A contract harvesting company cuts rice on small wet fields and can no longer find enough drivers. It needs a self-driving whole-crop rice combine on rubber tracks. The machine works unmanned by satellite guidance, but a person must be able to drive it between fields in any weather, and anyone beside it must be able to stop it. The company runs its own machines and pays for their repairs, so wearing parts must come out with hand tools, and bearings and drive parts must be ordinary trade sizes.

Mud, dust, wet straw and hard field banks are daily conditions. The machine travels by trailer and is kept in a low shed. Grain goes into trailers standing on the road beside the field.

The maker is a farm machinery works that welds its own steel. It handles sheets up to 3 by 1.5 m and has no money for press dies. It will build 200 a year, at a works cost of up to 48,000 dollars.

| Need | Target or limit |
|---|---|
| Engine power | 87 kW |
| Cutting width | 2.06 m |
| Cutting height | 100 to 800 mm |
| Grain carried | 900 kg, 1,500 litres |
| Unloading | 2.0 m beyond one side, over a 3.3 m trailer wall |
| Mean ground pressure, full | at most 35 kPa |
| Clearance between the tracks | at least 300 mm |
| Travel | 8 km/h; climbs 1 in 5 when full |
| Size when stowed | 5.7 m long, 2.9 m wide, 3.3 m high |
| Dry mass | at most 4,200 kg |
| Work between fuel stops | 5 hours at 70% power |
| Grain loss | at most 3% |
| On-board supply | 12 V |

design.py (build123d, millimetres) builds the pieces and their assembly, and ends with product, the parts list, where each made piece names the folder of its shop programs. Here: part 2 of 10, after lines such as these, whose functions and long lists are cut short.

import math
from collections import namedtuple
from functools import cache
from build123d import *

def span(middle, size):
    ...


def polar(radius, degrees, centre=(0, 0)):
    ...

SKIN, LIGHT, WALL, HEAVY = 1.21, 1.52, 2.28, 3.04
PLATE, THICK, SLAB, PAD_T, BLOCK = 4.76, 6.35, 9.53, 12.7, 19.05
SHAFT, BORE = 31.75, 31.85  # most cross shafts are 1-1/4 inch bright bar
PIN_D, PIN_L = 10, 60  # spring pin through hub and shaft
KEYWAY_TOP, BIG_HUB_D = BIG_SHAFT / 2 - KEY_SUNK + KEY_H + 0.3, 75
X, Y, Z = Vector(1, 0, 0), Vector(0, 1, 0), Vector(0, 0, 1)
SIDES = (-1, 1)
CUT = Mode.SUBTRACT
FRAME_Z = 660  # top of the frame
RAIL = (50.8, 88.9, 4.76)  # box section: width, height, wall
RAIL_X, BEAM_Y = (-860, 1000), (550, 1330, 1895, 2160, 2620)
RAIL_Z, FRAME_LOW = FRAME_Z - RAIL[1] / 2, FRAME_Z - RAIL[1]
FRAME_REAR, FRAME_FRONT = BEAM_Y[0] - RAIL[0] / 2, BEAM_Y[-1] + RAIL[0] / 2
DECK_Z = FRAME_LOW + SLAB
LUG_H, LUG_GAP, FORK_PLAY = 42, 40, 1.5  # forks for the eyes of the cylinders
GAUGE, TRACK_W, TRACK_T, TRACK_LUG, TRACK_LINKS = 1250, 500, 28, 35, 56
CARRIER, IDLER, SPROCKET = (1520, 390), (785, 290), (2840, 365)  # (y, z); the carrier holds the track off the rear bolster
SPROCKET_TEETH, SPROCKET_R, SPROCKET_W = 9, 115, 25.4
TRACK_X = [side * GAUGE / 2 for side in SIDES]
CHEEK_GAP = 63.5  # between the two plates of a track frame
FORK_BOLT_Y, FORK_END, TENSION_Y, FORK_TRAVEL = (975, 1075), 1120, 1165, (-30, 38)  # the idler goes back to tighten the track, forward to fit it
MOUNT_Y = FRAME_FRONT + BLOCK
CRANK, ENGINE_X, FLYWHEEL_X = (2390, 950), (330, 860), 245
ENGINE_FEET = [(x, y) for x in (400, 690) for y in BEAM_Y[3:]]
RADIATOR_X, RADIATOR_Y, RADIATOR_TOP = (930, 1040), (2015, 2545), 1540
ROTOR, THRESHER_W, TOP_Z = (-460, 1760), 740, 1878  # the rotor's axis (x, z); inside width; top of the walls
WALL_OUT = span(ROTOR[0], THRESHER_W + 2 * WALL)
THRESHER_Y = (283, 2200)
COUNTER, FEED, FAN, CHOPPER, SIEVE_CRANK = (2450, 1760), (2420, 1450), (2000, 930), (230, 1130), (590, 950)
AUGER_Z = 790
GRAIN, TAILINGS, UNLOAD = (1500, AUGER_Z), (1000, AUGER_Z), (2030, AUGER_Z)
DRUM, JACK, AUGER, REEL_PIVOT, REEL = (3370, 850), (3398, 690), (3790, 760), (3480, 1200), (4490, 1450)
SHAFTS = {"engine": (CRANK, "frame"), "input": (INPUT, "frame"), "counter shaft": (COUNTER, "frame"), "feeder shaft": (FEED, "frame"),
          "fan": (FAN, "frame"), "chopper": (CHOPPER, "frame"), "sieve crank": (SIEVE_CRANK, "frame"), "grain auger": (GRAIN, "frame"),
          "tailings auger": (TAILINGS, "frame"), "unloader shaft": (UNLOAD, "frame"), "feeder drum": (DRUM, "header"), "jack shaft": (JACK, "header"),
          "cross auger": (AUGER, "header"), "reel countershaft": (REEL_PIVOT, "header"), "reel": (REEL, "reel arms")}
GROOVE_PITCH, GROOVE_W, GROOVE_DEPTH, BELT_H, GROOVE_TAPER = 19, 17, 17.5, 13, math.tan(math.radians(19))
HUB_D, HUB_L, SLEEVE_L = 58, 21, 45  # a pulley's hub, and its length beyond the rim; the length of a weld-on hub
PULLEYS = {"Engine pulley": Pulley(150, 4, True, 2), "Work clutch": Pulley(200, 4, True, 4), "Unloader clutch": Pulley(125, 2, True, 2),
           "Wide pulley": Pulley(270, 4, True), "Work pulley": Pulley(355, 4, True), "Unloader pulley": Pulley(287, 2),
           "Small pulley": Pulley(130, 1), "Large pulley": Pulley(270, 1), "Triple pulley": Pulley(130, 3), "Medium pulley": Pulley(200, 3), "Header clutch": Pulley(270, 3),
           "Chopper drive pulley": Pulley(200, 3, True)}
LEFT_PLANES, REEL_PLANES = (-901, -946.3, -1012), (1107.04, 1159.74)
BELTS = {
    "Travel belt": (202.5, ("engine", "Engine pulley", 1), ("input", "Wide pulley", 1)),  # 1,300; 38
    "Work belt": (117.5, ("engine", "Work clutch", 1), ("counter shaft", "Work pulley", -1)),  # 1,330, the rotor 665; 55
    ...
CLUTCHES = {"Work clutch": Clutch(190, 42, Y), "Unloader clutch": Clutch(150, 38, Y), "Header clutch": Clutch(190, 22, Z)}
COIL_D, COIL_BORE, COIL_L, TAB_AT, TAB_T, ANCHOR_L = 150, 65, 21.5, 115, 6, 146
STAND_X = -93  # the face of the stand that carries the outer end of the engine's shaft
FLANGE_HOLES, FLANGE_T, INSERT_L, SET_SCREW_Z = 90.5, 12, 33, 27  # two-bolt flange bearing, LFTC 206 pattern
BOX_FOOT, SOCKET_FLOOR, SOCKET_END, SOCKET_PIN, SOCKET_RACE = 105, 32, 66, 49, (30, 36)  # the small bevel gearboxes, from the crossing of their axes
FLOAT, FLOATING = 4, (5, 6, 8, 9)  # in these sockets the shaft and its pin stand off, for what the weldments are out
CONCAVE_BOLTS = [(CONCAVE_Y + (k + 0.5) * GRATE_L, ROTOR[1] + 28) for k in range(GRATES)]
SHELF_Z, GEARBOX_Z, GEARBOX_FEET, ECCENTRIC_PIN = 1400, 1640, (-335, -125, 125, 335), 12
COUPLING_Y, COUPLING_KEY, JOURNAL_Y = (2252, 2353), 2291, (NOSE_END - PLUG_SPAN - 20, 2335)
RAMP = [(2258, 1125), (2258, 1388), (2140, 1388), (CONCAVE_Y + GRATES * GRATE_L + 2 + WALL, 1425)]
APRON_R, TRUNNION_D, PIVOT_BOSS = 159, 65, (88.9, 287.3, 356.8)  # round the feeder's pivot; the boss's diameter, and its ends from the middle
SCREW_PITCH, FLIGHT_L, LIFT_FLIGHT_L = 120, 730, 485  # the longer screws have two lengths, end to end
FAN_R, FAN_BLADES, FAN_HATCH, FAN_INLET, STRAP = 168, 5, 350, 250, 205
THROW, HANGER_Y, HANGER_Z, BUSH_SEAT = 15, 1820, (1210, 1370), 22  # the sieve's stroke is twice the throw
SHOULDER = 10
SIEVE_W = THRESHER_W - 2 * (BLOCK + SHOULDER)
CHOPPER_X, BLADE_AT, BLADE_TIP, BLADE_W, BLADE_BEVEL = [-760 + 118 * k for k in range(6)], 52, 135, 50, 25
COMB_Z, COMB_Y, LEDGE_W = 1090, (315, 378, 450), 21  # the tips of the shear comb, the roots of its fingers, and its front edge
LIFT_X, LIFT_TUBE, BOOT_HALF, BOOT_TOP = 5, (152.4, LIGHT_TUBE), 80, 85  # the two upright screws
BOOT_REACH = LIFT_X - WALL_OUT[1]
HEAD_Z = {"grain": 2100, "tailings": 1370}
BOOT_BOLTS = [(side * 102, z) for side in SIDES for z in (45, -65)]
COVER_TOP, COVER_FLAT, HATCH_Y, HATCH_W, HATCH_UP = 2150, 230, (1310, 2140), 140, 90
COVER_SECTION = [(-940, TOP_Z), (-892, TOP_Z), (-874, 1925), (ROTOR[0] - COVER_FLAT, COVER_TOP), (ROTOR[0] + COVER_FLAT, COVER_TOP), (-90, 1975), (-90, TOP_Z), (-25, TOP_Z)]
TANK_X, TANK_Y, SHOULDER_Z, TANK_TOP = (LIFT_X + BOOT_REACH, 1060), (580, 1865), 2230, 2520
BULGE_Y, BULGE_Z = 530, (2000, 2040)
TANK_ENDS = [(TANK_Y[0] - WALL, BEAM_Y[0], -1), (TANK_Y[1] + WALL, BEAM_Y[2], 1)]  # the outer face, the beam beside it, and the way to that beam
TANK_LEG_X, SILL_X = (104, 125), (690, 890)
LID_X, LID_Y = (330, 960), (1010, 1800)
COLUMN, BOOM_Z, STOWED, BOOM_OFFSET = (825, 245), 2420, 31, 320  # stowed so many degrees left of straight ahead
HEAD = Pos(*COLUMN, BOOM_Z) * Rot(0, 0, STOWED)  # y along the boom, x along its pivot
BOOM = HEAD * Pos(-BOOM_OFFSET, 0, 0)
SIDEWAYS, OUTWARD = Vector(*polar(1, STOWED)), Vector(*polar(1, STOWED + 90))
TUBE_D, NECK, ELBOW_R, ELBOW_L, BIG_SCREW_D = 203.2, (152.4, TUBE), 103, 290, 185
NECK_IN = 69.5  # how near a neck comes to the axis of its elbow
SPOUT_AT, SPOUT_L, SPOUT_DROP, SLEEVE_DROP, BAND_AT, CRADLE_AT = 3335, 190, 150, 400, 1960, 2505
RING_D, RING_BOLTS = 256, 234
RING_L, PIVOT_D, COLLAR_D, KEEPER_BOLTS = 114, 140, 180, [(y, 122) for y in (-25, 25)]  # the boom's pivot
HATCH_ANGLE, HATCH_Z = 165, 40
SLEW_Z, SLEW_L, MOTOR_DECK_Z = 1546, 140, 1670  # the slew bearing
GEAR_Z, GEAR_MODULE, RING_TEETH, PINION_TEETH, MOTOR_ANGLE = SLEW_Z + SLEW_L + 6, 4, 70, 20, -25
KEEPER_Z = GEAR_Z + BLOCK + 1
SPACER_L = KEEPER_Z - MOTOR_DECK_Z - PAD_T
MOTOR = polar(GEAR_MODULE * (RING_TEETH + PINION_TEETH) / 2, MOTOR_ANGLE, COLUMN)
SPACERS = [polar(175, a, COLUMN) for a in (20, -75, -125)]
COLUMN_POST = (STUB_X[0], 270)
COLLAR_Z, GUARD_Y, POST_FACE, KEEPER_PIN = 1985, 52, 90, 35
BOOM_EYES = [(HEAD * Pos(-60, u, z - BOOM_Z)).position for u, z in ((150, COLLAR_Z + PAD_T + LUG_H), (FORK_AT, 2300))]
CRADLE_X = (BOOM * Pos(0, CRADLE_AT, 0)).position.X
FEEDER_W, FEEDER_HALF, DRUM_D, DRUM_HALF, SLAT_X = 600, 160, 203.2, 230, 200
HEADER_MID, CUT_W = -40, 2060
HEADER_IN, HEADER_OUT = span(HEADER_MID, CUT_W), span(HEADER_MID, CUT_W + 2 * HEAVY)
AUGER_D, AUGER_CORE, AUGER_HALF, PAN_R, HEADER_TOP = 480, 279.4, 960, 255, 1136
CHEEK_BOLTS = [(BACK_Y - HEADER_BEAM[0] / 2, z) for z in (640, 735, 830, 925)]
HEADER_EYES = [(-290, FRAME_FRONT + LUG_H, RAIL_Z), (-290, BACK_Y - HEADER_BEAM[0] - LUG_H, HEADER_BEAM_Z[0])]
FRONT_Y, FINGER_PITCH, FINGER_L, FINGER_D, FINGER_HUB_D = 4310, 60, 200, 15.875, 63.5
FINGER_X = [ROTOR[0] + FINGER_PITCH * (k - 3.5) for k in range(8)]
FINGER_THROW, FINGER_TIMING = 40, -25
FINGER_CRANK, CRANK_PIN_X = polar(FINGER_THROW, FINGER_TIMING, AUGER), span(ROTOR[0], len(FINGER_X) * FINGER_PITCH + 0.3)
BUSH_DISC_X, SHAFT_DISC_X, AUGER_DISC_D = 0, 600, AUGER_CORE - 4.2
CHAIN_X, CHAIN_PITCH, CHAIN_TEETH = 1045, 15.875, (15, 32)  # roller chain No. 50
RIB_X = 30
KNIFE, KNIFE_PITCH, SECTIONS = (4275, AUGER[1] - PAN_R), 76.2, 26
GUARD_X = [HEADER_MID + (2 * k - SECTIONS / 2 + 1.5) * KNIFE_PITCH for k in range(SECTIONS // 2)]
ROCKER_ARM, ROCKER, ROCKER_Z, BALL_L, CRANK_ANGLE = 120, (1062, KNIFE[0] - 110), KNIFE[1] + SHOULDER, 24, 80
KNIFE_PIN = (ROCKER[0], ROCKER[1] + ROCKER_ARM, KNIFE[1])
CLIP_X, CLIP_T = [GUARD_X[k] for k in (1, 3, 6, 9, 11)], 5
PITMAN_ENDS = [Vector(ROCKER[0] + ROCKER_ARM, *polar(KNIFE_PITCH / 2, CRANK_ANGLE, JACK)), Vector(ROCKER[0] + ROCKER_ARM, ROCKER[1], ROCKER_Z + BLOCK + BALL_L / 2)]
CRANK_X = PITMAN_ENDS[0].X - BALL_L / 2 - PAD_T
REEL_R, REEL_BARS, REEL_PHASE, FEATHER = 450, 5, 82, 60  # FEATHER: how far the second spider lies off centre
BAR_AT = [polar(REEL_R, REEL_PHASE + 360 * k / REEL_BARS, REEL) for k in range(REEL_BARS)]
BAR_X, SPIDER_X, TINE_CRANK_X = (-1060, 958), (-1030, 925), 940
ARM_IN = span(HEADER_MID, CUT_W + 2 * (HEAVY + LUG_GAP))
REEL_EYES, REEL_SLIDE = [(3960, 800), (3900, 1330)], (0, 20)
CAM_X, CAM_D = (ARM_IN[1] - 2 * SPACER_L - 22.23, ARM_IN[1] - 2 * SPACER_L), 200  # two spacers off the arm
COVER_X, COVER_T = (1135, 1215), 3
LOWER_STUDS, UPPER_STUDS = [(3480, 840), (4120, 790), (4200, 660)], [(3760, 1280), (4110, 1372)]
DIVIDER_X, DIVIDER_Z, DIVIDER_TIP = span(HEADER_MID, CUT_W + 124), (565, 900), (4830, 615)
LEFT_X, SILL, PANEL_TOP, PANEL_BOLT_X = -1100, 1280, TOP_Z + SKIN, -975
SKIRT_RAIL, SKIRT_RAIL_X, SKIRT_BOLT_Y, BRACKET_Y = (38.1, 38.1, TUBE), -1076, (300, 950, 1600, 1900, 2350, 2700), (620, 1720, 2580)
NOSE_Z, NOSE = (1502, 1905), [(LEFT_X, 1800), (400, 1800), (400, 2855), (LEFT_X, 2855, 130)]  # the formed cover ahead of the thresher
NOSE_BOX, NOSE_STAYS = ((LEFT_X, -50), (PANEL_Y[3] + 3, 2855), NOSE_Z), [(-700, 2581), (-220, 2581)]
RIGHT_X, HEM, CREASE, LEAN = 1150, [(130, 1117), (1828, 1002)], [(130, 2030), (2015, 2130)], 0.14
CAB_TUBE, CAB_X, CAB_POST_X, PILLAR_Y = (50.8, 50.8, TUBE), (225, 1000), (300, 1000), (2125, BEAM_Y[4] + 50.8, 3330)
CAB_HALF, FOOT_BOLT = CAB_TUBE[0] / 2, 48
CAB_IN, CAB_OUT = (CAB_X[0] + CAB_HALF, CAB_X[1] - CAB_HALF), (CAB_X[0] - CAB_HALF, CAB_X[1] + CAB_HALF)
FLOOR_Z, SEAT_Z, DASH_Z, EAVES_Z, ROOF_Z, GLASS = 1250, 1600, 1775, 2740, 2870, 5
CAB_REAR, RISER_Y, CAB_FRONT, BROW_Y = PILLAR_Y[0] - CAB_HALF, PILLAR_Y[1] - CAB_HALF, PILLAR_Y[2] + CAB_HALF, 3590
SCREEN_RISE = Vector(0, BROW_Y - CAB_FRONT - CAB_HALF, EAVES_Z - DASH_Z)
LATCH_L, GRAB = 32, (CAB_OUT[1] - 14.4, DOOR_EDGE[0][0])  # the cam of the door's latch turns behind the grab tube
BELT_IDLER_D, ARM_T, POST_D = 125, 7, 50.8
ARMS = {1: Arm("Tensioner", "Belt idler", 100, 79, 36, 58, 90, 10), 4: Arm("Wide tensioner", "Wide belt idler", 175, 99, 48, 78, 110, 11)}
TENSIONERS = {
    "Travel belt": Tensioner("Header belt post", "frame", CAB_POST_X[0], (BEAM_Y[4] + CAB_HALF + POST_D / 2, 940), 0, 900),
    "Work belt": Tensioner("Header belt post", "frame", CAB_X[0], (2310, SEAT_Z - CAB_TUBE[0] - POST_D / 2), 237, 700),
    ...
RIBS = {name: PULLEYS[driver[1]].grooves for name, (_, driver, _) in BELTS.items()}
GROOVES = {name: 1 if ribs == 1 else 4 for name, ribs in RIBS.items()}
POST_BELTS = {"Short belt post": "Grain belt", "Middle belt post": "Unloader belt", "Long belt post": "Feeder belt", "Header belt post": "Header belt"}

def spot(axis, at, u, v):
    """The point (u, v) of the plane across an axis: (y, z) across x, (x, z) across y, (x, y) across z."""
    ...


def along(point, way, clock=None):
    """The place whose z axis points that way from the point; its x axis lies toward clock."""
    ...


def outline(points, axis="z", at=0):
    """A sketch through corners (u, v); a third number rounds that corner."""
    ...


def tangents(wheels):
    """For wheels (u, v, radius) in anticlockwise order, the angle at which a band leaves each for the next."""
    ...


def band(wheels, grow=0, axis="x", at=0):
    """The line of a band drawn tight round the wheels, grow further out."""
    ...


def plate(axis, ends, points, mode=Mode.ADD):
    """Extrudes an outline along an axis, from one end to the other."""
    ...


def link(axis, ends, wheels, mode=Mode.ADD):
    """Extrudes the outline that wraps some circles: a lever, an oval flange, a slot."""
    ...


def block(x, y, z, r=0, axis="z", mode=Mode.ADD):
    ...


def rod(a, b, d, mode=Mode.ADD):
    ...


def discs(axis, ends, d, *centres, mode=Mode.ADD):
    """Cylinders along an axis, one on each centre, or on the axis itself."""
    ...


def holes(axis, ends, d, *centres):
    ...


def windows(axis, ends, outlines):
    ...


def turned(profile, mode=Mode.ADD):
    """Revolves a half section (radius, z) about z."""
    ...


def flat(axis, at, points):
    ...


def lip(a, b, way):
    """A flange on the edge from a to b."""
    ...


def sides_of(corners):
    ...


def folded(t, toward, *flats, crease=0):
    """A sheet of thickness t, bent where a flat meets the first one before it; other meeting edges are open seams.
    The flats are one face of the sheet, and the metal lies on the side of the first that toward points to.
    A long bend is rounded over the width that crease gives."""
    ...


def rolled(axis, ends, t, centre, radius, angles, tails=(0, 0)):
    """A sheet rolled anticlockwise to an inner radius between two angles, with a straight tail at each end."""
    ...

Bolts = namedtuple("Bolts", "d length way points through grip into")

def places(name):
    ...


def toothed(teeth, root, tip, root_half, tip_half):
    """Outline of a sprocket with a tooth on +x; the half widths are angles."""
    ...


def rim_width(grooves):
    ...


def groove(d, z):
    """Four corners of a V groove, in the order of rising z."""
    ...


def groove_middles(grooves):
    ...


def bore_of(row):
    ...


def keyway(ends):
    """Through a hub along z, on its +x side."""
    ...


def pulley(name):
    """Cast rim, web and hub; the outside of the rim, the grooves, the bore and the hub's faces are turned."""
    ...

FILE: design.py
def clutch(name):
    """Pulley, armature and the sleeve that runs in the coil: engaged, they turn as one."""
    row, size = PULLEYS[name], CLUTCHES[name]
    half, sleeve = rim_width(row.grooves) / 2, COIL_BORE
    pulley(name)
    turned([(bore_of(row) / 2, -half - size.reach), (sleeve / 2, -half - size.reach), (sleeve / 2, COIL_L + 0.3 - half - size.reach),
            (size.d / 2 - 2, COIL_L + 0.3 - half - size.reach), (size.d / 2 - 2, -half), (bore_of(row) / 2, -half)])
    if row.keyed:
        keyway((-half - size.reach, 0))


def coil_place(name):
    (_, _, at), = pulleys(name)
    way = (at * Pos(Z)).position - at.position
    return along(at.position - way * (rim_width(PULLEYS[name].grooves) / 2 + CLUTCHES[name].reach), way, CLUTCHES[name].tab)


def on_shaft(shaft, x, side=1):
    """The place of something on a cross shaft; its cross hole stands upright."""
    return along((x, *SHAFTS[shaft][0]), X * side, Z)


def pulleys(*kinds):
    """(piece, shaft, place) of the pulleys."""
    return [(kind, shaft, on_shaft(shaft, x, side)) for x, *ends in BELTS.values() for shaft, kind, side in ends if kind in (kinds or PULLEYS)]

def belt(name):
    """A V-belt round its two pulleys and its idler; on wide ones, several ribs under one band."""
    x, *ends = BELTS[name]
    wheels = [*((*SHAFTS[shaft][0], PULLEYS[kind].d / 2) for shaft, kind, _ in ends), (*idler_of(name), BELT_IDLER_D / 2)]
    a, b, c = (Vector(wheel[:2]) for wheel in wheels)
    wheels = wheels if (b - a).cross(c - a).Z > 0 else wheels[::-1]
    middles, out = groove_middles(PULLEYS[ends[0][1]].grooves), Vector(0, *polar(1, tangents(wheels)[-1]))
    half = lambda height: GROOVE_W / 2 - 0.02 + height * GROOVE_TAPER
    section = [(z + side * half(height), height) for z in middles for side, height in ((-1, 0.6), (-1, -BELT_H), (1, -BELT_H), (1, 0.6))]
    section += [(section[-1][0], 3.5), (section[0][0], 3.5)] if len(middles) > 1 else []
    start = spot("x", x, *wheels[0][:2]) + out * wheels[0][2]
    sweep(Face(Wire.make_polygon([start + X * u + out * v for u, v in section])), band(wheels, 0, "x", x))


def pins():
    """(body, place) of every spring pin; z of the place lies along the pin."""
    return ([(shaft, at * along((0, 0, rim_width(PULLEYS[kind].grooves) / 2 + HUB_L / 2), X)) for kind, shaft, at in pulleys() if not PULLEYS[kind].keyed]
            + [(body, at * along((0, 0, SLEEVE_L / 2), X)) for body, at in HUBS[1:]]  # the feeder's left hub has none: its tube drives it
            + [(body, at * along((0, 0, SOCKET_PIN + FLOAT * (k in FLOATING)), X)) for k, (body, at) in enumerate(SOCKETS)] + OTHER_PINS)


def pin_heights(body, start):
    """Where the pins of a cross shaft lie, from its left end."""
    return [at.position.X - start for owner, at in pins() if owner == body]


def shaft(name):
    """Bright bar, drilled for the pins that lie on any of its copies."""
    length = BARS[name][1]
    discs("z", (0, length), SHAFT)
    for at in (place.inverse() * at for place in places(name) for _, at in pins()):
        if math.hypot(at.position.X, at.position.Y) < 0.01 and 0 < at.position.Z < length:
            rod((at * Pos(0, 0, -SHAFT)).position, (at * Pos(0, 0, SHAFT)).position, PIN_D, CUT)


def flighting(outside, core, pitch, length, t=HEAVY, hand=1):
    """A helical ribbon along z, on a core of that diameter."""
    steps = math.ceil(2 * length / pitch)
    section = [(core / 2 + 0.1, 0), (outside / 2, 0), (outside / 2, t), (core / 2 + 0.1, t)]
    rise, turn = length / steps, 360 * hand * length / steps / pitch
    lines = [Edge.make_helix(pitch, rise, r, (0, 0, z), lefthand=hand < 0) for r, z in section]
    skins = [Face.make_surface_from_curves(a, b) for a, b in sides_of(lines)]
    step = lambda k: Pos(0, 0, k * rise) * Rot(0, 0, k * turn)
    add(Solid(Shell([*(step(k) * skin for k in range(steps) for skin in skins), *(step(k) * outline(section, "y") for k in (0, steps))])).fix())


def small_flighting(outside, pitch, length, t=HEAVY, shaft_d=SHAFT):
    """The ribbon of a screw that runs in a tube or trough, on a shaft: in steps of 15 degrees"""
    steps, core = round(24 * length / pitch), (shaft_d / 2 + 0.02) / math.cos(math.radians(7.5))
    section = [(core, 0), (outside / 2, 0), (outside / 2, t), (core, t)]
    first, second = ([Vector(*polar(r, 15 * k), z + k * length / steps) for r, z in section] for k in (0, 1))
    skins = [[first[m], first[n], second[n], second[m]] for m, n in ((0, 3), (1, 2))]
    skins += [flat for m, n in ((0, 1), (3, 2)) for flat in ([first[m], first[n], second[m]], [first[n], second[n], second[m]])]
    faces, step = [Face(Wire.make_polygon(flat)) for flat in skins], lambda k: Pos(0, 0, k * length / steps) * Rot(0, 0, 15 * k)
    add(Solid(Shell([*(step(k) * face for k in range(steps) for face in faces), *(step(k) * outline(section, "y") for k in (0, steps))])).fix())


def following(length):
    """From the start of a length of flighting to the start of the next."""
    return Pos(0, 0, length) * Rot(0, 0, 360 * length / SCREW_PITCH)


def flange_bolts(at, carrier, t, into):
    """The two M10 bolts of a flange bearing on a plate t thick; a thick plate is tapped."""
    points = [(at * Pos(side * FLANGE_HOLES / 2, 0, FLANGE_T)).position for side in SIDES]
    way = at.position - (at * Pos(0, 0, 1)).position
    if t > 9 and into != "nut":
        return Bolts(10, 30, way, points, ("Flange bearing",), FLANGE_T, carrier)
    return Bolts(10, 40 if t > 9 else 30, way, points, ("Flange bearing", carrier), FLANGE_T + t, into)


def box_bolts(at, carrier, t):
    """The two M10 bolts that come through a plate into the foot of a bevel gearbox."""
    points = [(at * Pos(0, side * FLANGE_HOLES / 2, -BOX_FOOT - t)).position for side in SIDES]
    return Bolts(10, 20 if t < 7 else 30, (at * Pos(0, 0, 1)).position - at.position, points, (carrier,), t, "Bevel box")


def shoulder_places(shoulder):
    return [along(p, -row.way) for row in SHOULDER_SCREWS if row.grip == shoulder for p in row.points]


def shoulder_screw(d, shoulder, length):
    discs("z", (0, 11), 2 * d)
    plate("z", (5, 11), [polar(d * 0.385, 60 * k) for k in range(6)], CUT)
    discs("z", (-shoulder, 0), d + 3.95)
    discs("z", (-length, -shoulder), d)


def slotted_socket(floor, pin, end):
    """The hollow end of a gearbox's shaft: the bar slides in, and its pin enters the slot."""
    holes("z", (floor, end), BORE)
    block(span(0, 100), span(0, PIN_D + 0.1), (pin - PIN_D / 2, end), mode=CUT)


def across(side, half):
    """x at that distance to one side of the rotor's axis."""
    return ROTOR[0] + side * half


def thresher_wall(side, reach):
    """A side wall with its foot and top flange, and the openings that both walls have."""
    x, (rear, front), ends = across(side, THRESHER_W / 2), THRESHER_Y, span(across(side, THRESHER_W / 2), 10)
    face = flat("x", x, [(FRAME_REAR, FRAME_Z), (2250, FRAME_Z), (2250, 1100), (2540, 1330), (2540, GEARBOX_Z), (front, GEARBOX_Z), (front, TOP_Z), (rear, TOP_Z),
                         (rear, SHELF_Z - 4), (rear - 12, SHELF_Z), (110, SHELF_Z), (110, 950), (330, 850), (FRAME_REAR, 760)])
    folded(WALL, X * side, face, lip(face[0], face[1], X * side * 54), lip(face[6], face[7], X * side * reach))
    holes("x", ends, 38, SIEVE_CRANK)
    link("x", ends, [(*FEED, 19), (2600, FEED[1], 19)], CUT)
    holes("x", ends, TRUNNION_D + 1, FEED)
    holes("x", ends, FAN_HATCH, FAN)
    holes("x", ends, 30, (HANGER_Y, HANGER_Z[0]))  # for the key of the hanger's lower screw
    link("x", ends, [(60, CHOPPER[1], 19), (*CHOPPER, 19)], CUT)
    for y, z in CONCAVE_BOLTS:  # the slots set the concave's gap, 11 to 31
        link("x", ends, [(y, z - 15, 4.5), (y, z + 5, 4.5)], CUT)


def end_plate_slot(ends):
    link("y", ends, [(*ROTOR, 25), (ROTOR[0], TOP_Z + 50, 25)], CUT)


def inlet_corner(side):
    """The corners of a funnel plate: on the ramp at its end, on the ramp at the wall, and on the wall at the ear."""
    return [Vector(across(side, half), *p) for half, p in ((100, RAMP[3]), (THRESHER_W / 2, RAMP[2]), (THRESHER_W / 2, (RAMP[3][0], ROTOR[1] - 100)))]


def funnel_place(side):
    a, b, c = inlet_corner(side)
    normal = (b - a).cross(c - a).normalized()
    return along(a + normal * math.copysign(WALL / 2, normal.Z), normal, b - a)


def star(arms, hub, tip, half):
    """Outline of a spider; an arm lies on +x."""
    turn = lambda u, v, k: polar(math.hypot(u, v), math.degrees(math.atan2(v, u)) + 360 * k / arms)
    return [p for k in range(arms) for p in ((*turn(tip, -half, k), 3), (*turn(tip, half, k), 3), (*polar(hub, 360 * (k + 0.5) / arms), 8))]


def involute_gear(module, teeth, ends):
    """Spur gear with a tooth on +x, 20 degrees, and 0.3 of backlash."""
    pitch, pressure = module * teeth / 2, math.radians(20)
    base, root, edges = pitch * math.cos(pressure), pitch - 1.25 * module, []
    roll = lambda r: math.tan(math.acos(base / r)) - math.acos(base / r)
    half = lambda r: math.degrees((math.pi * module / 2 - 0.3) / 2 / pitch + roll(pitch) - roll(max(r, base)))
    at = lambda r, k, side: Vector(*polar(r, 360 * k / teeth + side * half(r)), ends[0])
    for k in range(teeth):
        edges += [Edge.make_three_point_arc(*(at(r, k, side) for r in (root, pitch, pitch + module))) for side in SIDES]
        edges += [Edge.make_line(at(pitch + module, k, -1), at(pitch + module, k, 1)), Edge.make_line(at(root, k, 1), at(root, k + 1, -1))]
    extrude(Face(Wire(edges)), amount=ends[1] - ends[0], dir=Z)


def barrel(length, bore, outside, play=0.4):
    """A cylinder's barrel along z, from the eye at its foot."""
    discs("x", span(0, LUG_GAP - play), bore + 22)
    discs("z", (0, 33), 30)
    discs("z", (33, length), outside)
    holes("x", span(0, 2 * outside), bore)
    holes("z", (40, length), outside / 2 + 0.1)


def piston_rod(length, bore, outside, play=0.4):
    discs("x", span(0, LUG_GAP - play), bore + 22)
    discs("z", (0, length), outside / 2)
    holes("x", span(0, 2 * outside), bore)


def aimed(eyes, across=X):
    """The places of a barrel and of its rod between two eyes."""
    return [along(a, Vector(b) - Vector(a), across) for a, b in (eyes, eyes[::-1])]


def tank_side(x, low, shoulder, *more):
    return flat("x", x, [(TANK_Y[0], low), (TANK_Y[1], low), *more, (BULGE_Y, shoulder), (BULGE_Y, BULGE_Z[1]), (TANK_Y[0], BULGE_Z[0])])


def hopper_outline():
    return [(640, FRAME_Z + SLAB), (920, FRAME_Z + SLAB), (TANK_X[1], 900)], [(TANK_X[0], 1370)]


def spout_plate(ends):
    link("y", ends, [(0, 0, TUBE_D / 2 + 6), (-TUBE_D / 2 - 4, 2 - SPOUT_DROP, 2), (TUBE_D / 2 + 4, 2 - SPOUT_DROP, 2)])


def elbow_shell(seam):
    """Rolled and seam-welded, with a window for the neck; a bevel box stands inside."""
    rolled("z", (-BOX_FOOT, ELBOW_L), HEAVY, (0, 0), ELBOW_R, (seam + 0.2, seam + 359.8))
    rim = [polar(NECK[0] / 2 + 0.2, 15 * k) for k in range(24)]
    window = lambda x: Face(Wire([Edge.make_spline([(x, x * math.tan(math.asin(y / ELBOW_R)), z) for y, z in rim], periodic=True, parameters=list(range(25)))]))
    loft([window(40), window(120)], ruled=True, mode=CUT)


def beside(side, half):
    """x at that distance to one side of the header's middle."""
    return HEADER_MID + side * half


def sprocket_tip(teeth):
    return CHAIN_PITCH / 2 / math.sin(math.pi / teeth) + 4


def chain_sprocket(teeth):
    plate("z", (-THICK, 0), toothed(teeth, sprocket_tip(teeth) - 9, sprocket_tip(teeth), 105 / teeth, 30 / teeth))
    holes("z", (-THICK, 0), SHAFT + 0.4)


def reel_star(t, hole):
    """Five slotted arms tied by a rim; a bar's hole lies on +x."""
    step = 360 / REEL_BARS
    link("z", (0, t), [(*polar(REEL_R, step * k), 34) for k in range(REEL_BARS)])
    gaps = [[(*polar(r, step * k + a), round_) for r, a, round_ in ((165, 36, 40), (REEL_R - 18, 3.2, 8), (REEL_R - 18, step - 3.2, 8))] for k in range(REEL_BARS)]
    slots = [[(*polar(r, step * k + a), 5) for r, a in ((175, -9), (340, -1.4), (340, 1.4), (175, 9))] for k in range(REEL_BARS)]
    windows("z", (0, t), gaps + slots)
    holes("z", (0, t), hole, *(polar(REEL_R, step * k) for k in range(REEL_BARS)))


def pillow(axis, ends, points, edge, inset=0):
    """A drafted body with a rounded top edge: a formed cover is one of these less a smaller one."""
    face, way = outline(points, axis, ends[0]), spot(axis, 1, 0, 0)
    face = Face(face.outer_wire().offset_2d(-inset)) if inset else face
    body = Solid.extrude_taper(face if face.normal_at().dot(way) > 0 else -face, way * (ends[1] - ends[0] - inset), 6)
    return body.fillet(edge - inset, body.faces().sort_by(Axis((0, 0, 0), way))[-1].edges())


def divider_flats():
    """The ridge that falls to the tip, and the left and right flank."""
    rear, (low, high), (tip, nose) = FRONT_Y + 2 * PLATE, DIVIDER_Z, DIVIDER_TIP
    return [(-40, rear, high), (40, rear, high), (11, tip, nose), (-11, tip, nose)], *([(side * 40, rear, high), (side * 11, tip, nose), (side * 58, rear, low)] for side in SIDES)


def stand_off(length):
    discs("z", (0, length), 25.4)


def left_eaves(rear, front, crease, inner=PANEL_BOLT_X + 20):
    """The leaning strip and the top flange of a left panel, above a crease that is so high at its rear and front."""
    foot = [(LEFT_X, y, z) for y, z in zip((rear, front), crease)]
    eaves = [(LEFT_X + (PANEL_TOP - z) / 2, y, PANEL_TOP) for _, y, z in foot]
    return [*foot, *eaves[::-1]], [*eaves, (inner, front, PANEL_TOP), (inner, rear, PANEL_TOP)]


def left_panel(face, *flats):
    """The flange at its foot stands on the skirt, over the heads of the skirt's bolts."""
    face = flat("x", LEFT_X, face)
    folded(SKIN, X, face, lip(face[0], face[1], X * 42), *flats, crease=6)
    holes("z", span(SILL, 6), 16, *((SKIRT_RAIL_X, y) for y in SKIRT_BOLT_Y))


def nose(inset=0):
    return pillow("z", NOSE_Z, NOSE, 90, inset)


def on_line(line, y):
    (y0, z0), (y1, z1) = line
    return z0 + (z1 - z0) * (y - y0) / (y1 - y0)


def leaning(line, y, z):
    """A point of a right-hand panel that leans in from a line."""
    return Vector(RIGHT_X - LEAN * abs(z - on_line(line, y)), y, z)


def screen_place(x):
    return along(Vector(x, CAB_FRONT + CAB_HALF, DASH_Z) - SCREEN_RISE.normalized() * 20, SCREEN_RISE, X)


def side_window(points):
    """The outline of a side pane above these points: up the windscreen and back along the eaves."""
    return [*points, (BROW_Y + 12, EAVES_Z - 3, 5), (points[0][0], EAVES_Z - 3, 5)]


def idler_of(name):
    return polar(ARMS[GROOVES[name]].reach, TENSIONERS[name].angle, TENSIONERS[name].pivot)


def belt_height(name):
    """From the foot of a belt's tensioner to the middle of the belt."""
    return ARMS[GROOVES[name]].length - ARMS[GROOVES[name]].inset - rim_width(RIBS[name]) / 2 - GROOVE_PITCH * TENSIONERS[name].spare


def post_length(kind):
    name = POST_BELTS[kind]
    return abs(BELTS[name][0] - TENSIONERS[name].face) - belt_height(name)


def tensioner_place(name):
    """The foot of a belt's tensioner; z points toward the belt, x along the arm."""
    row = TENSIONERS[name]
    way = X * math.copysign(1, BELTS[name][0] - row.face)
    return along(Vector(BELTS[name][0], *row.pivot) - way * belt_height(name), way, (0, *polar(1, row.angle)))


def posts(kind):
    return [tensioner_place(name) * Pos(0, 0, -post_length(kind)) for name, row in TENSIONERS.items() if row.post == kind]


def tensioner(ribs):
    """Flange, spring housing, arm, and the pin of the idler."""
    arm = ARMS[ribs]
    discs("z", (0, ARM_T), arm.flange)
    block(span(0, arm.width), span(0, arm.width), (0, arm.length), 6)
    link("z", (arm.length - ARM_T, arm.length), [(0, 0, arm.flange / 2 - 5), (arm.reach, 0, 15)])
    discs("z", (arm.length - arm.inset - rim_width(ribs), arm.length), 17, (arm.reach, 0))


def belt_idler(ribs):
    """A pressed shell on two ball bearings, drawn solid"""
    r, half = BELT_IDLER_D / 2, rim_width(ribs) / 2
    section = [(8.55, -half), (r, -half), *(p for z in groove_middles(ribs) for p in groove(BELT_IDLER_D, z)), (r, half), (8.55, half)]
    turned([(radius, z + ARMS[ribs].length - ARMS[ribs].inset - half) for radius, z in section])


# ---- Layout: bolts, and the places of the pieces that repeat ----

WALLS = [(-1, "Left wall"), (1, "Right wall")]
LIFTS = [("grain", GRAIN[0], X), ("tailings", TAILINGS[0], -X)]  # name, y, and the way that the head throws
# A boot's or elbow's origin is where its two axes cross: z along its tube, x toward its mouth.
BOOTS = [*(along((LIFT_X, y, AUGER_Z), Z, -X) for _, y, _ in LIFTS), *(along((LIFT_X, y, HEAD_Z[name]), -Z, way) for name, y, way in LIFTS)]
ELBOWS = [along((*COLUMN, AUGER_Z), Z, Y), along(HEAD.position, -Z, -SIDEWAYS), along(BOOM.position, OUTWARD, SIDEWAYS)]

# turns: the shafts in its sockets, along its x and z
BevelBox = namedtuple("BevelBox", "turns body at carrier t")
BEVEL_BOXES = [*(BevelBox((f"{name} auger", f"{name} lift"), "frame", at, "Boot floor", PLATE) for (name, _, _), at in zip(LIFTS, BOOTS)),
               BevelBox(("unloader shaft", "floor screw"), "frame", along((COLUMN[0], *UNLOAD), -Y, -X), "Gearbox post", SLAB),
               BevelBox(("floor screw", "column screw"), "frame", ELBOWS[0], "Elbow cap", THICK),
               BevelBox(("elbow screw", "column screw"), "column", ELBOWS[1], "Elbow cap", THICK),
               BevelBox(("elbow screw", "boom screw"), "boom", ELBOWS[2], "Elbow cap", THICK)]
SOCKETS = [(body, box.at * along((0, 0, 0), way)) for box in BEVEL_BOXES for body, way in zip(box.turns, (X, Z))]

# A bearing's z points out of the plate that carries it, which is t thick.
Bearing = namedtuple("Bearing", "turns body at carrier t")


def cross_bearing(turns, body, x, side, carrier, t):
    return Bearing(turns, body, along((x, *SHAFTS[turns][0]), X * side, Z if turns in ("chopper", "jack shaft", "feeder shaft", "feeder drum") else Y), carrier, t)


HEADER_ENDS = [(side, x, "Header end") for side, x in zip(SIDES, HEADER_OUT)]
REEL_ARMS = [(side, x + side * PAD_T, "Reel arm") for side, x in zip(SIDES, ARM_IN)]
BEARINGS = [
    *(cross_bearing("feeder shaft", "frame", x + side * PAD_T, side, "Trunnion", None) for x, side in zip(WALL_OUT, SIDES)),
    *(cross_bearing(turns, "frame", x, side, wall, WALL) for turns in ("sieve crank", "chopper") for x, (side, wall) in zip(WALL_OUT, WALLS)),
    *(cross_bearing(turns, "frame", WALL_OUT[0], -1, "Left wall", WALL) for turns in ("grain auger", "tailings auger")),
    *(cross_bearing("fan", "frame", x + side * PLATE, side, "Fan strap", PLATE) for x, side in zip(WALL_OUT, SIDES)),
    *(Bearing(f"{name} lift", "frame", at * along((0, 0, -BOX_FOOT - PLATE), -Z), "Boot floor", PLATE) for (name, _, _), at in zip(LIFTS, BOOTS[2:])),
    cross_bearing("unloader shaft", "frame", POST_FACE, 1, "Bearing post", PAD_T),
    Bearing("floor screw", "frame", along((COLUMN[0], TANK_Y[1] + WALL, AUGER_Z), Y), "Tank front", WALL),
    Bearing("boom screw", "boom", BOOM * along((0, SPOUT_AT + SPOUT_L / 2, 0), Y), "Spout end", HEAVY),
    *(cross_bearing("feeder drum", "header", across(side, FEEDER_W / 2 + HEAVY), side, "Feeder side", HEAVY) for side in SIDES),
    Bearing("header", "cross auger", on_shaft("cross auger", beside(-1, AUGER_HALF)), "Cross auger disc", PLATE),
    cross_bearing("cross auger", "header", HEADER_OUT[1], 1, "Header end", HEAVY),
    *(cross_bearing("reel countershaft", "header", x, side, name, HEAVY) for side, x, name in HEADER_ENDS),
    cross_bearing("jack shaft", "header", HEADER_OUT[1], 1, "Header end", HEAVY),
    cross_bearing("jack shaft", "header", RIB_X + PAD_T, 1, "Header rib", PAD_T),
    *(cross_bearing("reel countershaft", "reel arms", x, side, name, PAD_T) for side, x, name in REEL_ARMS),
    *(cross_bearing("reel", "reel arms", x, side, name, PAD_T if side < 0 else None) for side, x, name in REEL_ARMS),  # the right one shares the cam's bolts
]
HEAVY_BEARINGS = [Bearing("rotor", "frame", along((ROTOR[0], THRESHER_Y[0] - HEAVY, ROTOR[1]), -Y), "Rear plate", HEAVY),
                  Bearing("rotor", "frame", along((ROTOR[0], THRESHER_Y[1] + PLATE, ROTOR[1]), Y), "Front plate", PLATE),
                  Bearing("engine", "frame", along((STAND_X, *CRANK), X, Z), "Engine stand", PAD_T)]
COUPLING = along((ROTOR[0], COUPLING_KEY, ROTOR[1]), -Y, Z)
KEYS = [*(at * Pos(0, 0, run) for kind, run in (("Engine pulley", 0), ("Work clutch", 0), ("Unloader clutch", -18), ("Wide pulley", 23), ("Work pulley", 23)) for _, _, at in pulleys(kind)), COUPLING,
        *(at * Pos(0, 0, 13) for _, _, at in pulleys("Chopper drive pulley"))]
# A set screw bears on the key of each hub that no shoulder holds.
HUB_SCREWS = [Bolts(6, 12, -Z, [(at * Pos(KEYWAY_TOP - 0.3 + 12, 0, run)).position], (), KEYWAY_TOP - 0.3 + 12 - BIG_HUB_D / 2, name)
              for name, run, at in (*((kind, rim_width(4) / 2 + HUB_L / 2, at) for kind, _, at in pulleys("Wide pulley", "Work pulley")), ("Rotor coupling", 22, COUPLING),
                                    *((kind, rim_width(3) / 2 + HUB_L / 2, at) for kind, _, at in pulleys("Chopper drive pulley")))]
BEARING_THREADS = {("chopper", "frame"): "nut", ("feeder drum", "header"): "nut", ("reel", "reel arms"): "nut"}
HUBS = [(turns, on_shaft(turns, x, side)) for turns, x, side in (
    *(("feeder shaft", across(side, SLAT_X + THICK / 2), side) for side in SIDES),
    *(("feeder drum", across(side, DRUM_HALF + PLATE), side) for side in SIDES),
    ("cross auger", beside(1, AUGER_HALF), 1),
    ("jack shaft", CHAIN_X + THICK / 2, 1), ("cross auger", CHAIN_X + THICK / 2, 1), ("jack shaft", CRANK_X, -1),
    ("reel", SPIDER_X[0] + PLATE, 1), ("reel", SPIDER_X[1], -1))] + [("slew pinion", Pos(*MOTOR, GEAR_Z - SLEEVE_L)), ("header", on_shaft("cross auger", HEADER_IN[0] + PAD_T))]
HATCHES = [at * Pos(0, 0, HATCH_Z) * Rot(0, 0, HATCH_ANGLE) for at in ELBOWS[::2]]
RING_END = HEAD * along((-NECK_IN - RING_L, 0, 0), -X, Y)
LATCHES = [along((LEFT_X + 42, 230, 1670), -X, Z), along((CAB_OUT[1] + GLASS, GRAB[1] + 38, 1440), X, Z)]  # of the left door and of the cab's
COVER_SLOPE = (spot("y", 0, *COVER_SECTION[3]) - spot("y", 0, *COVER_SECTION[2])).normalized()
COVER_HATCH = along(spot("y", sum(HATCH_Y) / 2, *COVER_SECTION[2]) + COVER_SLOPE * HATCH_UP, COVER_SLOPE.cross(Y), Y)
VANES = [Pos(ROTOR[0], y, COVER_TOP) * Rot(0, 0, -15) for y in range(410, 2000, 220)]
CYLINDER_PINS = [*((body, along(eye, SIDEWAYS, OUTWARD)) for body, eye in zip(("column", "boom"), BOOM_EYES)),
                 *((body, along(eye, X, Z)) for body, eye in zip(("frame", "header"), HEADER_EYES))]
REEL_CYLINDERS = [[(beside(side, CUT_W / 2 + HEAVY + LUG_GAP / 2), *eye) for eye in REEL_EYES] for side in SIDES]
CRANK_WEBS = [along((x + side * BLOCK / 2, *AUGER), X, (0, *polar(1, FINGER_TIMING))) for x, side in zip(CRANK_PIN_X, SIDES)]
FINGER_SEATS = [on_shaft("cross auger", x) * Rot(0, 0, 90 * k) * along((AUGER_CORE / 2, 0, 0), X, Z) for k, x in enumerate(FINGER_X)]
FINGER_GUIDES = [(at * Pos(0, 0, THICK / 2)).position for at in FINGER_SEATS]
FINGER_WAYS = [(guide - Vector(guide.X, *FINGER_CRANK)).normalized() for guide in FINGER_GUIDES]
FINGER_THREADS = [Bolts(12, 14, -way, [Vector(x, *FINGER_CRANK) + way * FINGER_HUB_D / 2], (), 0, "Finger hub") for x, way in zip(FINGER_X, FINGER_WAYS)]
BAR_PIN_X = (SPIDER_X[0] - 16, TINE_CRANK_X + BLOCK / 2)
OTHER_PINS = [*(("sieve crank", Pos(across(side, SIEVE_W / 2 - SLEEVE_L + ECCENTRIC_PIN), *SIEVE_CRANK)) for side in SIDES),
              *((f"tine bar {k}", along((x, *c), Y)) for k, c in enumerate(BAR_AT, 1) for x in BAR_PIN_X),
              *((body, at * along((0, 0, side * KEEPER_PIN), X)) for body, at in CYLINDER_PINS for side in SIDES),
              *(("header", at * along((FINGER_THROW, 0, 0), Y)) for at in CRANK_WEBS)]


def bar(start, end):
    return along(start, Vector(end) - Vector(start)), round((Vector(end) - Vector(start)).length, 2)


def cross_bar(turns, left, right):
    return on_shaft(turns, left), round(right - left, 2)


# The place and the length of each shaft; it stands OVER out of a bearing's plate, and comes within SEATED of a bevel box's centre.
OVER, SEATED = INSERT_L + 5, SOCKET_FLOOR + 0.2
LEFT_ENDS = [LEFT_PLANES[0] - 55, LEFT_PLANES[1] - 37]
BARS = {
    "Counter shaft": cross_bar("counter shaft", LEFT_PLANES[2] - 52, 160),
    "Feeder shaft": cross_bar("feeder shaft", LEFT_PLANES[2] - 54, 48),
    "Long cross shaft": cross_bar("grain auger", LEFT_ENDS[1], LIFT_X - SEATED),
    "Short cross shaft": cross_bar("chopper", LEFT_ENDS[0], WALL_OUT[1] + OVER),
    "Unloader shaft": cross_bar("unloader shaft", -12, COLUMN[0] - SEATED),
    "Drum shaft": cross_bar("feeder drum", *span(ROTOR[0], FEEDER_W + 2 * (HEAVY + OVER))),
    "Jack shaft": cross_bar("jack shaft", -66, CRANK_X - 0.2),
    "Cross auger shaft": cross_bar("cross auger", SHAFT_DISC_X - 20, 1148),
    "Crank axle": cross_bar("cross auger", HEADER_IN[0] + 0.5, CRANK_PIN_X[0] - 0.5),
    "Finger crank": bar((CRANK_PIN_X[0] - BLOCK - 3, *FINGER_CRANK), (CRANK_PIN_X[1] + BLOCK + 3, *FINGER_CRANK)),
    "Reel shaft": cross_bar("reel", ARM_IN[0] - PAD_T - OVER, 1200),
    **{f"{name.capitalize()} lift shaft": bar((LIFT_X, y, AUGER_Z + SEATED), (LIFT_X, y, HEAD_Z[name] + BOX_FOOT + PLATE + OVER)) for name, y, _ in LIFTS},
    "Floor screw shaft": bar((COLUMN[0], COLUMN[1] + SEATED + FLOAT, AUGER_Z), (COLUMN[0], UNLOAD[0] - SEATED - FLOAT, AUGER_Z)),
    "Column screw shaft": bar((*COLUMN, AUGER_Z + SEATED), (*COLUMN, BOOM_Z - SEATED - FLOAT)),
    "Stub shaft": bar(BOOM.position + SIDEWAYS * SEATED, HEAD.position - SIDEWAYS * (SEATED + FLOAT)),
}

# Pivots, ISO 7379 with a shoulder of 16 and 18 of M12 thread: grip is the length of the shoulder
SHOULDER_SCREWS = [
    *(Bolts(12, SHOULDER + 18, X * side, [(across(side, SIEVE_W / 2), HANGER_Y, HANGER_Z[1])], (wall,), SHOULDER, "Tapped pad") for side, wall in WALLS),
    *(Bolts(12, SHOULDER + 18, X * -side, [(across(side, SIEVE_W / 2 + SHOULDER), HANGER_Y, HANGER_Z[0])], ("Sieve side",), SHOULDER, "Tapped pad") for side in SIDES),
    Bolts(12, SHOULDER + 18, -X, [(TINE_CRANK_X + BLOCK + SHOULDER, y, z - FEATHER) for y, z in BAR_AT], (), SHOULDER, "Tine crank"),
    Bolts(12, SHOULDER + 18, Z, [KNIFE_PIN], (), SHOULDER, "Knife rocker"),
    Bolts(12, 20 + 18, -Z, [(*ROCKER, ROCKER_Z - 0.15 + 20)], (), 20, "Rocker bracket"),
    *(Bolts(12, LUG_GAP + 18, X * -side, [(x + side * LUG_GAP, *REEL_EYES[0])], (name,), LUG_GAP, "Tapped pad") for side, x, name in HEADER_ENDS),
    *(Bolts(12, LUG_GAP + 18, X * side, [(x - side * (PAD_T + LUG_GAP), *REEL_EYES[1])], (), LUG_GAP, name) for side, x, name in REEL_ARMS),
]

BOLTS = [
    Bolts(16, 120, X, [(x - CHEEK_GAP / 2 - THICK, y, IDLER[1]) for x in TRACK_X for y in FORK_BOLT_Y], ("Idler fork",), CHEEK_GAP + 2 * THICK, "nut"),
    Bolts(16, 120, -Y, [(x, FORK_END + 120, IDLER[1]) for x in TRACK_X], (), FORK_END + 120 - TENSION_Y - BLOCK, "Tension lug"),
    *[Bolts(12, 45, X * -side, [(side * (GAUGE + SPROCKET_W) / 2, *polar(48, 45 * k, SPROCKET)) for k in range(8)], ("Drive sprocket",), SPROCKET_W, "Drive axle") for side in SIDES],
    Bolts(16, 60, -Y, [(x, MOUNT_Y + 20, z) for x in (-170, 150) for z in (450, 545)], ("Transmission", "Transmission mount"), 20 + BLOCK, "nut"),
    Bolts(12, 45, -Z, [(x, y, FRAME_Z + 30) for x, y in ENGINE_FEET], ("Engine",), 30, "Cross beam"),
    Bolts(10, 20, -Z, [(RAIL_X[1], y, FRAME_Z + 6) for y in (RADIATOR_Y[0] - 22, RADIATOR_Y[1] + 22)], ("Radiator",), 6, "Side rail"),
    *[flange_bolts(b.at, b.carrier, b.t, BEARING_THREADS.get((b.turns, b.body), "weld nut")) for b in BEARINGS if b.t],
    *[box_bolts(b.at, b.carrier, b.t) for b in BEVEL_BOXES],
    Bolts(10, 20, -Z, [(RAIL_X[0] - 2, y, FRAME_Z + WALL) for y in (760, 1240, 1760, 2200)], ("Left wall",), WALL, "Side rail"),
    Bolts(10, 20, -Z, [(-58, y, FRAME_Z + WALL) for y in BEAM_Y[:4]], ("Right wall",), WALL, "Cross beam"),
    *[Bolts(8, 16, X * -side, [(across(side, THRESHER_W / 2 + WALL + PLATE), FAN[0] + end * STRAP, FAN[1]) for end in SIDES], ("Fan strap", wall), WALL + PLATE, "weld nut") for side, wall in WALLS],
    *[Bolts(8, 16, X * -side, [(across(side, THRESHER_W / 2 + WALL), *c) for c in CONCAVE_BOLTS], (wall,), WALL, "Concave rail") for side, wall in WALLS],
    Bolts(8, 20, -Z, [(across(side, (THRESHER_W - LEDGE_W) / 2 - 2), y, COMB_Z + SLAB) for side in SIDES for y in (COMB_Y[1] + 15, COMB_Y[2] - 15)], ("Shear comb",), SLAB, "Comb ledge"),
    Bolts(12, 30, -Z, [(across(1, x), COUNTER[0] + end * 65, GEARBOX_Z + THICK + 12) for x in GEARBOX_FEET for end in SIDES], ("Rotor gearbox", "Gearbox shelf"), 12 + THICK, "weld nut"),
    *[Bolts(12, 20, -X, [(x + PAD_T + PLATE, *polar(BLADE_AT, 90 * k + a, CHOPPER)) for a in (0, 180)], ("Chopper blade",), PLATE, "Chopper disc") for k, x in enumerate(CHOPPER_X)],
    *[Bolts(8, 16, (at * Pos(X)).position - at.position, [(at * Pos(BOOT_REACH - WALL, *c)).position for c in pair], ("Boot side", wall), 2 * WALL, nut)
      for at, wall, nuts in zip(BOOTS, ("Right wall", "Right wall", "Tank left wall", "Right wall"), [("weld nut", "nut")] * 2 + [("weld nut", "weld nut")] * 2)
      for pair, nut in zip((BOOT_BOLTS[::2], BOOT_BOLTS[1::2]), nuts)],
    *[Bolts(8, 16, -Z, [(at * Pos(side * 64, side * 64, -BOX_FOOT - PLATE)).position for side in SIDES], ("Boot floor",), PLATE, "Boot ring") for at in BOOTS[2:]],
    Bolts(8, 16, -Z, [(-920, y, TOP_Z + LIGHT) for y in range(360, 2200, 110)], ("Rotor cover", "Left wall"), LIGHT + WALL, "weld nut"),
    Bolts(8, 16, -Z, [(-48, y, TOP_Z + LIGHT) for y in (400, 850, 1300, 2080)], ("Rotor cover", "Right wall"), LIGHT + WALL, "weld nut"),
    *[Bolts(8, 20, OUTWARD * -side, [(BOOM * Pos(0, SPOUT_AT + side * (SPOUT_L / 2 + 3.2), 16 - SPOUT_DROP)).position], ("Sleeve band", "Spout sleeve", name), 3.2 + HEAVY, "weld nut")
      for side, name in zip(SIDES, ("Spout back", "Spout end"))],
    Bolts(10, 65, -Y, [(CRADLE_X, THRESHER_Y[1] + HEAVY + CAB_TUBE[0], z) for z in (1960, 2060)], ("Cradle post", "Cover end"), CAB_TUBE[0] + HEAVY, "weld nut"),
    Bolts(12, 30, -Z, [(x, y, FRAME_Z + SLAB) for _, y, _ in TANK_ENDS for x in SILL_X], ("Leg foot",), SLAB, "Cross beam"),
    Bolts(12, 30, -Z, [(x + side * FOOT_BOLT, y, FRAME_Z + SLAB) for x, (_, y, side) in zip(TANK_LEG_X, TANK_ENDS)], ("Leg foot",), SLAB, "Cross beam"),
    Bolts(8, 16, -Z, [(x, y, TANK_TOP + WALL + LIGHT) for x in (LID_X[0] + 30, LID_X[1] - 30) for y in (LID_Y[0] + 160, LID_Y[1] - 60)], ("Tank lid", "Tank right wall"), LIGHT + WALL, "weld nut"),
    Bolts(8, 16, -Z, [(*polar(RING_BOLTS / 2, 22.5 + 45 * k, COLUMN), DECK_Z + THICK) for k in range(8)], ("Tube flange",), THICK, "Rear deck"),
    Bolts(8, 25, -Z, [(*polar(RING_BOLTS / 2, 22.5 + 45 * k, COLUMN), AUGER_Z + ELBOW_L + 2 * THICK) for k in range(8)], ("Tube flange",), 2 * THICK, "nut"),
    Bolts(8, 25, OUTWARD, [(BOOM * Pos(spot("y", ELBOW_L, *polar(RING_BOLTS / 2, 22.5 + 45 * k)))).position for k in range(8)], ("Tube flange",), 2 * THICK, "nut"),
    Bolts(10, 30, -Z, [(COLUMN_POST[0] - 8, COLUMN_POST[1] + side * 18, MOTOR_DECK_Z + PAD_T) for side in SIDES], ("Motor deck",), PAD_T, "Frame pad"),
    Bolts(10, 65, -Z, [(*c, KEEPER_Z + SLAB) for c in SPACERS], ("Gear keeper", "Keeper spacer"), KEEPER_Z + SLAB - MOTOR_DECK_Z - PAD_T, "Motor deck"),
    Bolts(8, 20, -Z, [(*polar(58, MOTOR_ANGLE + side * 90, MOTOR), KEEPER_Z + SLAB + 10) for side in SIDES], ("Slew motor",), 10, "Gear keeper"),
    Bolts(8, 16, -Z, [(x, 94, KEEPER_Z + SLAB + LIGHT) for x in (760, 830)], ("Slew guard",), LIGHT, "Gear keeper"),

    Bolts(10, 65, SIDEWAYS, [(RING_END * Pos(y, side * z, SPACER_L + THICK)).position for side in SIDES for y, z in KEEPER_BOLTS], ("Collar keeper", "Keeper spacer"), SPACER_L + THICK, "Pivot flange"),
    *[Bolts(12, 30, X * -side, [(across(side, FEEDER_W / 2 + HEAVY + SLAB), *c) for c in CHEEK_BOLTS], ("Header cheek", "Feeder side"), SLAB + HEAVY, "weld nut") for side in SIDES],
    Bolts(10, 30, Z, [(x + side * KNIFE_PITCH / 2, KNIFE[0] - 20, KNIFE[1] - 9) for x in GUARD_X if x not in CLIP_X for side in SIDES], ("Knife guard", "Cutter bar"), 9 + THICK, "nut"),
    Bolts(10, 40, Z, [(x + side * KNIFE_PITCH / 2, KNIFE[0] - 20, KNIFE[1] - 9) for x in CLIP_X for side in SIDES], ("Knife guard", "Cutter bar", "Knife clip"), 9 + THICK + CLIP_T, "nut"),
    Bolts(12, 45, -X, [PITMAN_ENDS[0] + X * BALL_L / 2], ("Pitman ball",), BALL_L, "Knife crank"),
    Bolts(12, 45, -Z, [PITMAN_ENDS[1] + Z * BALL_L / 2], ("Pitman ball",), BALL_L, "Knife rocker"),
    Bolts(10, 110, -X, [(ARM_IN[1] + PAD_T + FLANGE_T, REEL[0] + side * FLANGE_HOLES / 2, REEL[1]) for side in SIDES], ("Flange bearing", "Reel arm", "Keeper spacer"),
          ARM_IN[1] + PAD_T + FLANGE_T - CAM_X[1], "Reel cam"),
    Bolts(8, 20, -X, [(COVER_X[1], *c) for c in LOWER_STUDS], ("Header drive cover",), COVER_T, "Long stand-off"),
    Bolts(8, 20, -X, [(COVER_X[1], *c) for c in UPPER_STUDS], ("Reel drive cover",), COVER_T, "Arm stand-off"),
    Bolts(10, 20, Y, [(x, FRONT_Y, z) for x in DIVIDER_X for z in (620, 780)], ("Divider seat",), 2 * PLATE, "weld nut"),
    *[Bolts(8, 16, -Z, [(PANEL_BOLT_X, y, PANEL_TOP) for y in ys], (name, "Left wall"), SKIN + WALL, "weld nut") for name, ys in (("Left panel", (1780, 2030)), ("Louvre panel", (2155,)))],
    Bolts(8, 16, -Z, [(SKIRT_RAIL_X, y, SILL) for y in SKIRT_BOLT_Y], ("Left skirt",), LIGHT, "Skirt rail"),
    Bolts(10, 20, X, [(RAIL_X[0] - RAIL[0] / 2 - PLATE, y + 32, RAIL_Z + side * 18) for y in BRACKET_Y for side in SIDES], ("Skirt bracket",), PLATE, "Side rail"),
    *[Bolts(8, 16, (at * Pos(Z)).position - at.position, [(at * Pos(0, 0, -LATCH_L - 0.2 - HEAVY)).position], ("Latch cam",), HEAVY, "Door handle") for at in LATCHES],
    Bolts(8, 20, -Z, [(*c, NOSE_Z[1]) for c in NOSE_STAYS], ("Nose cover",), COVER_T, "Nose stay"),
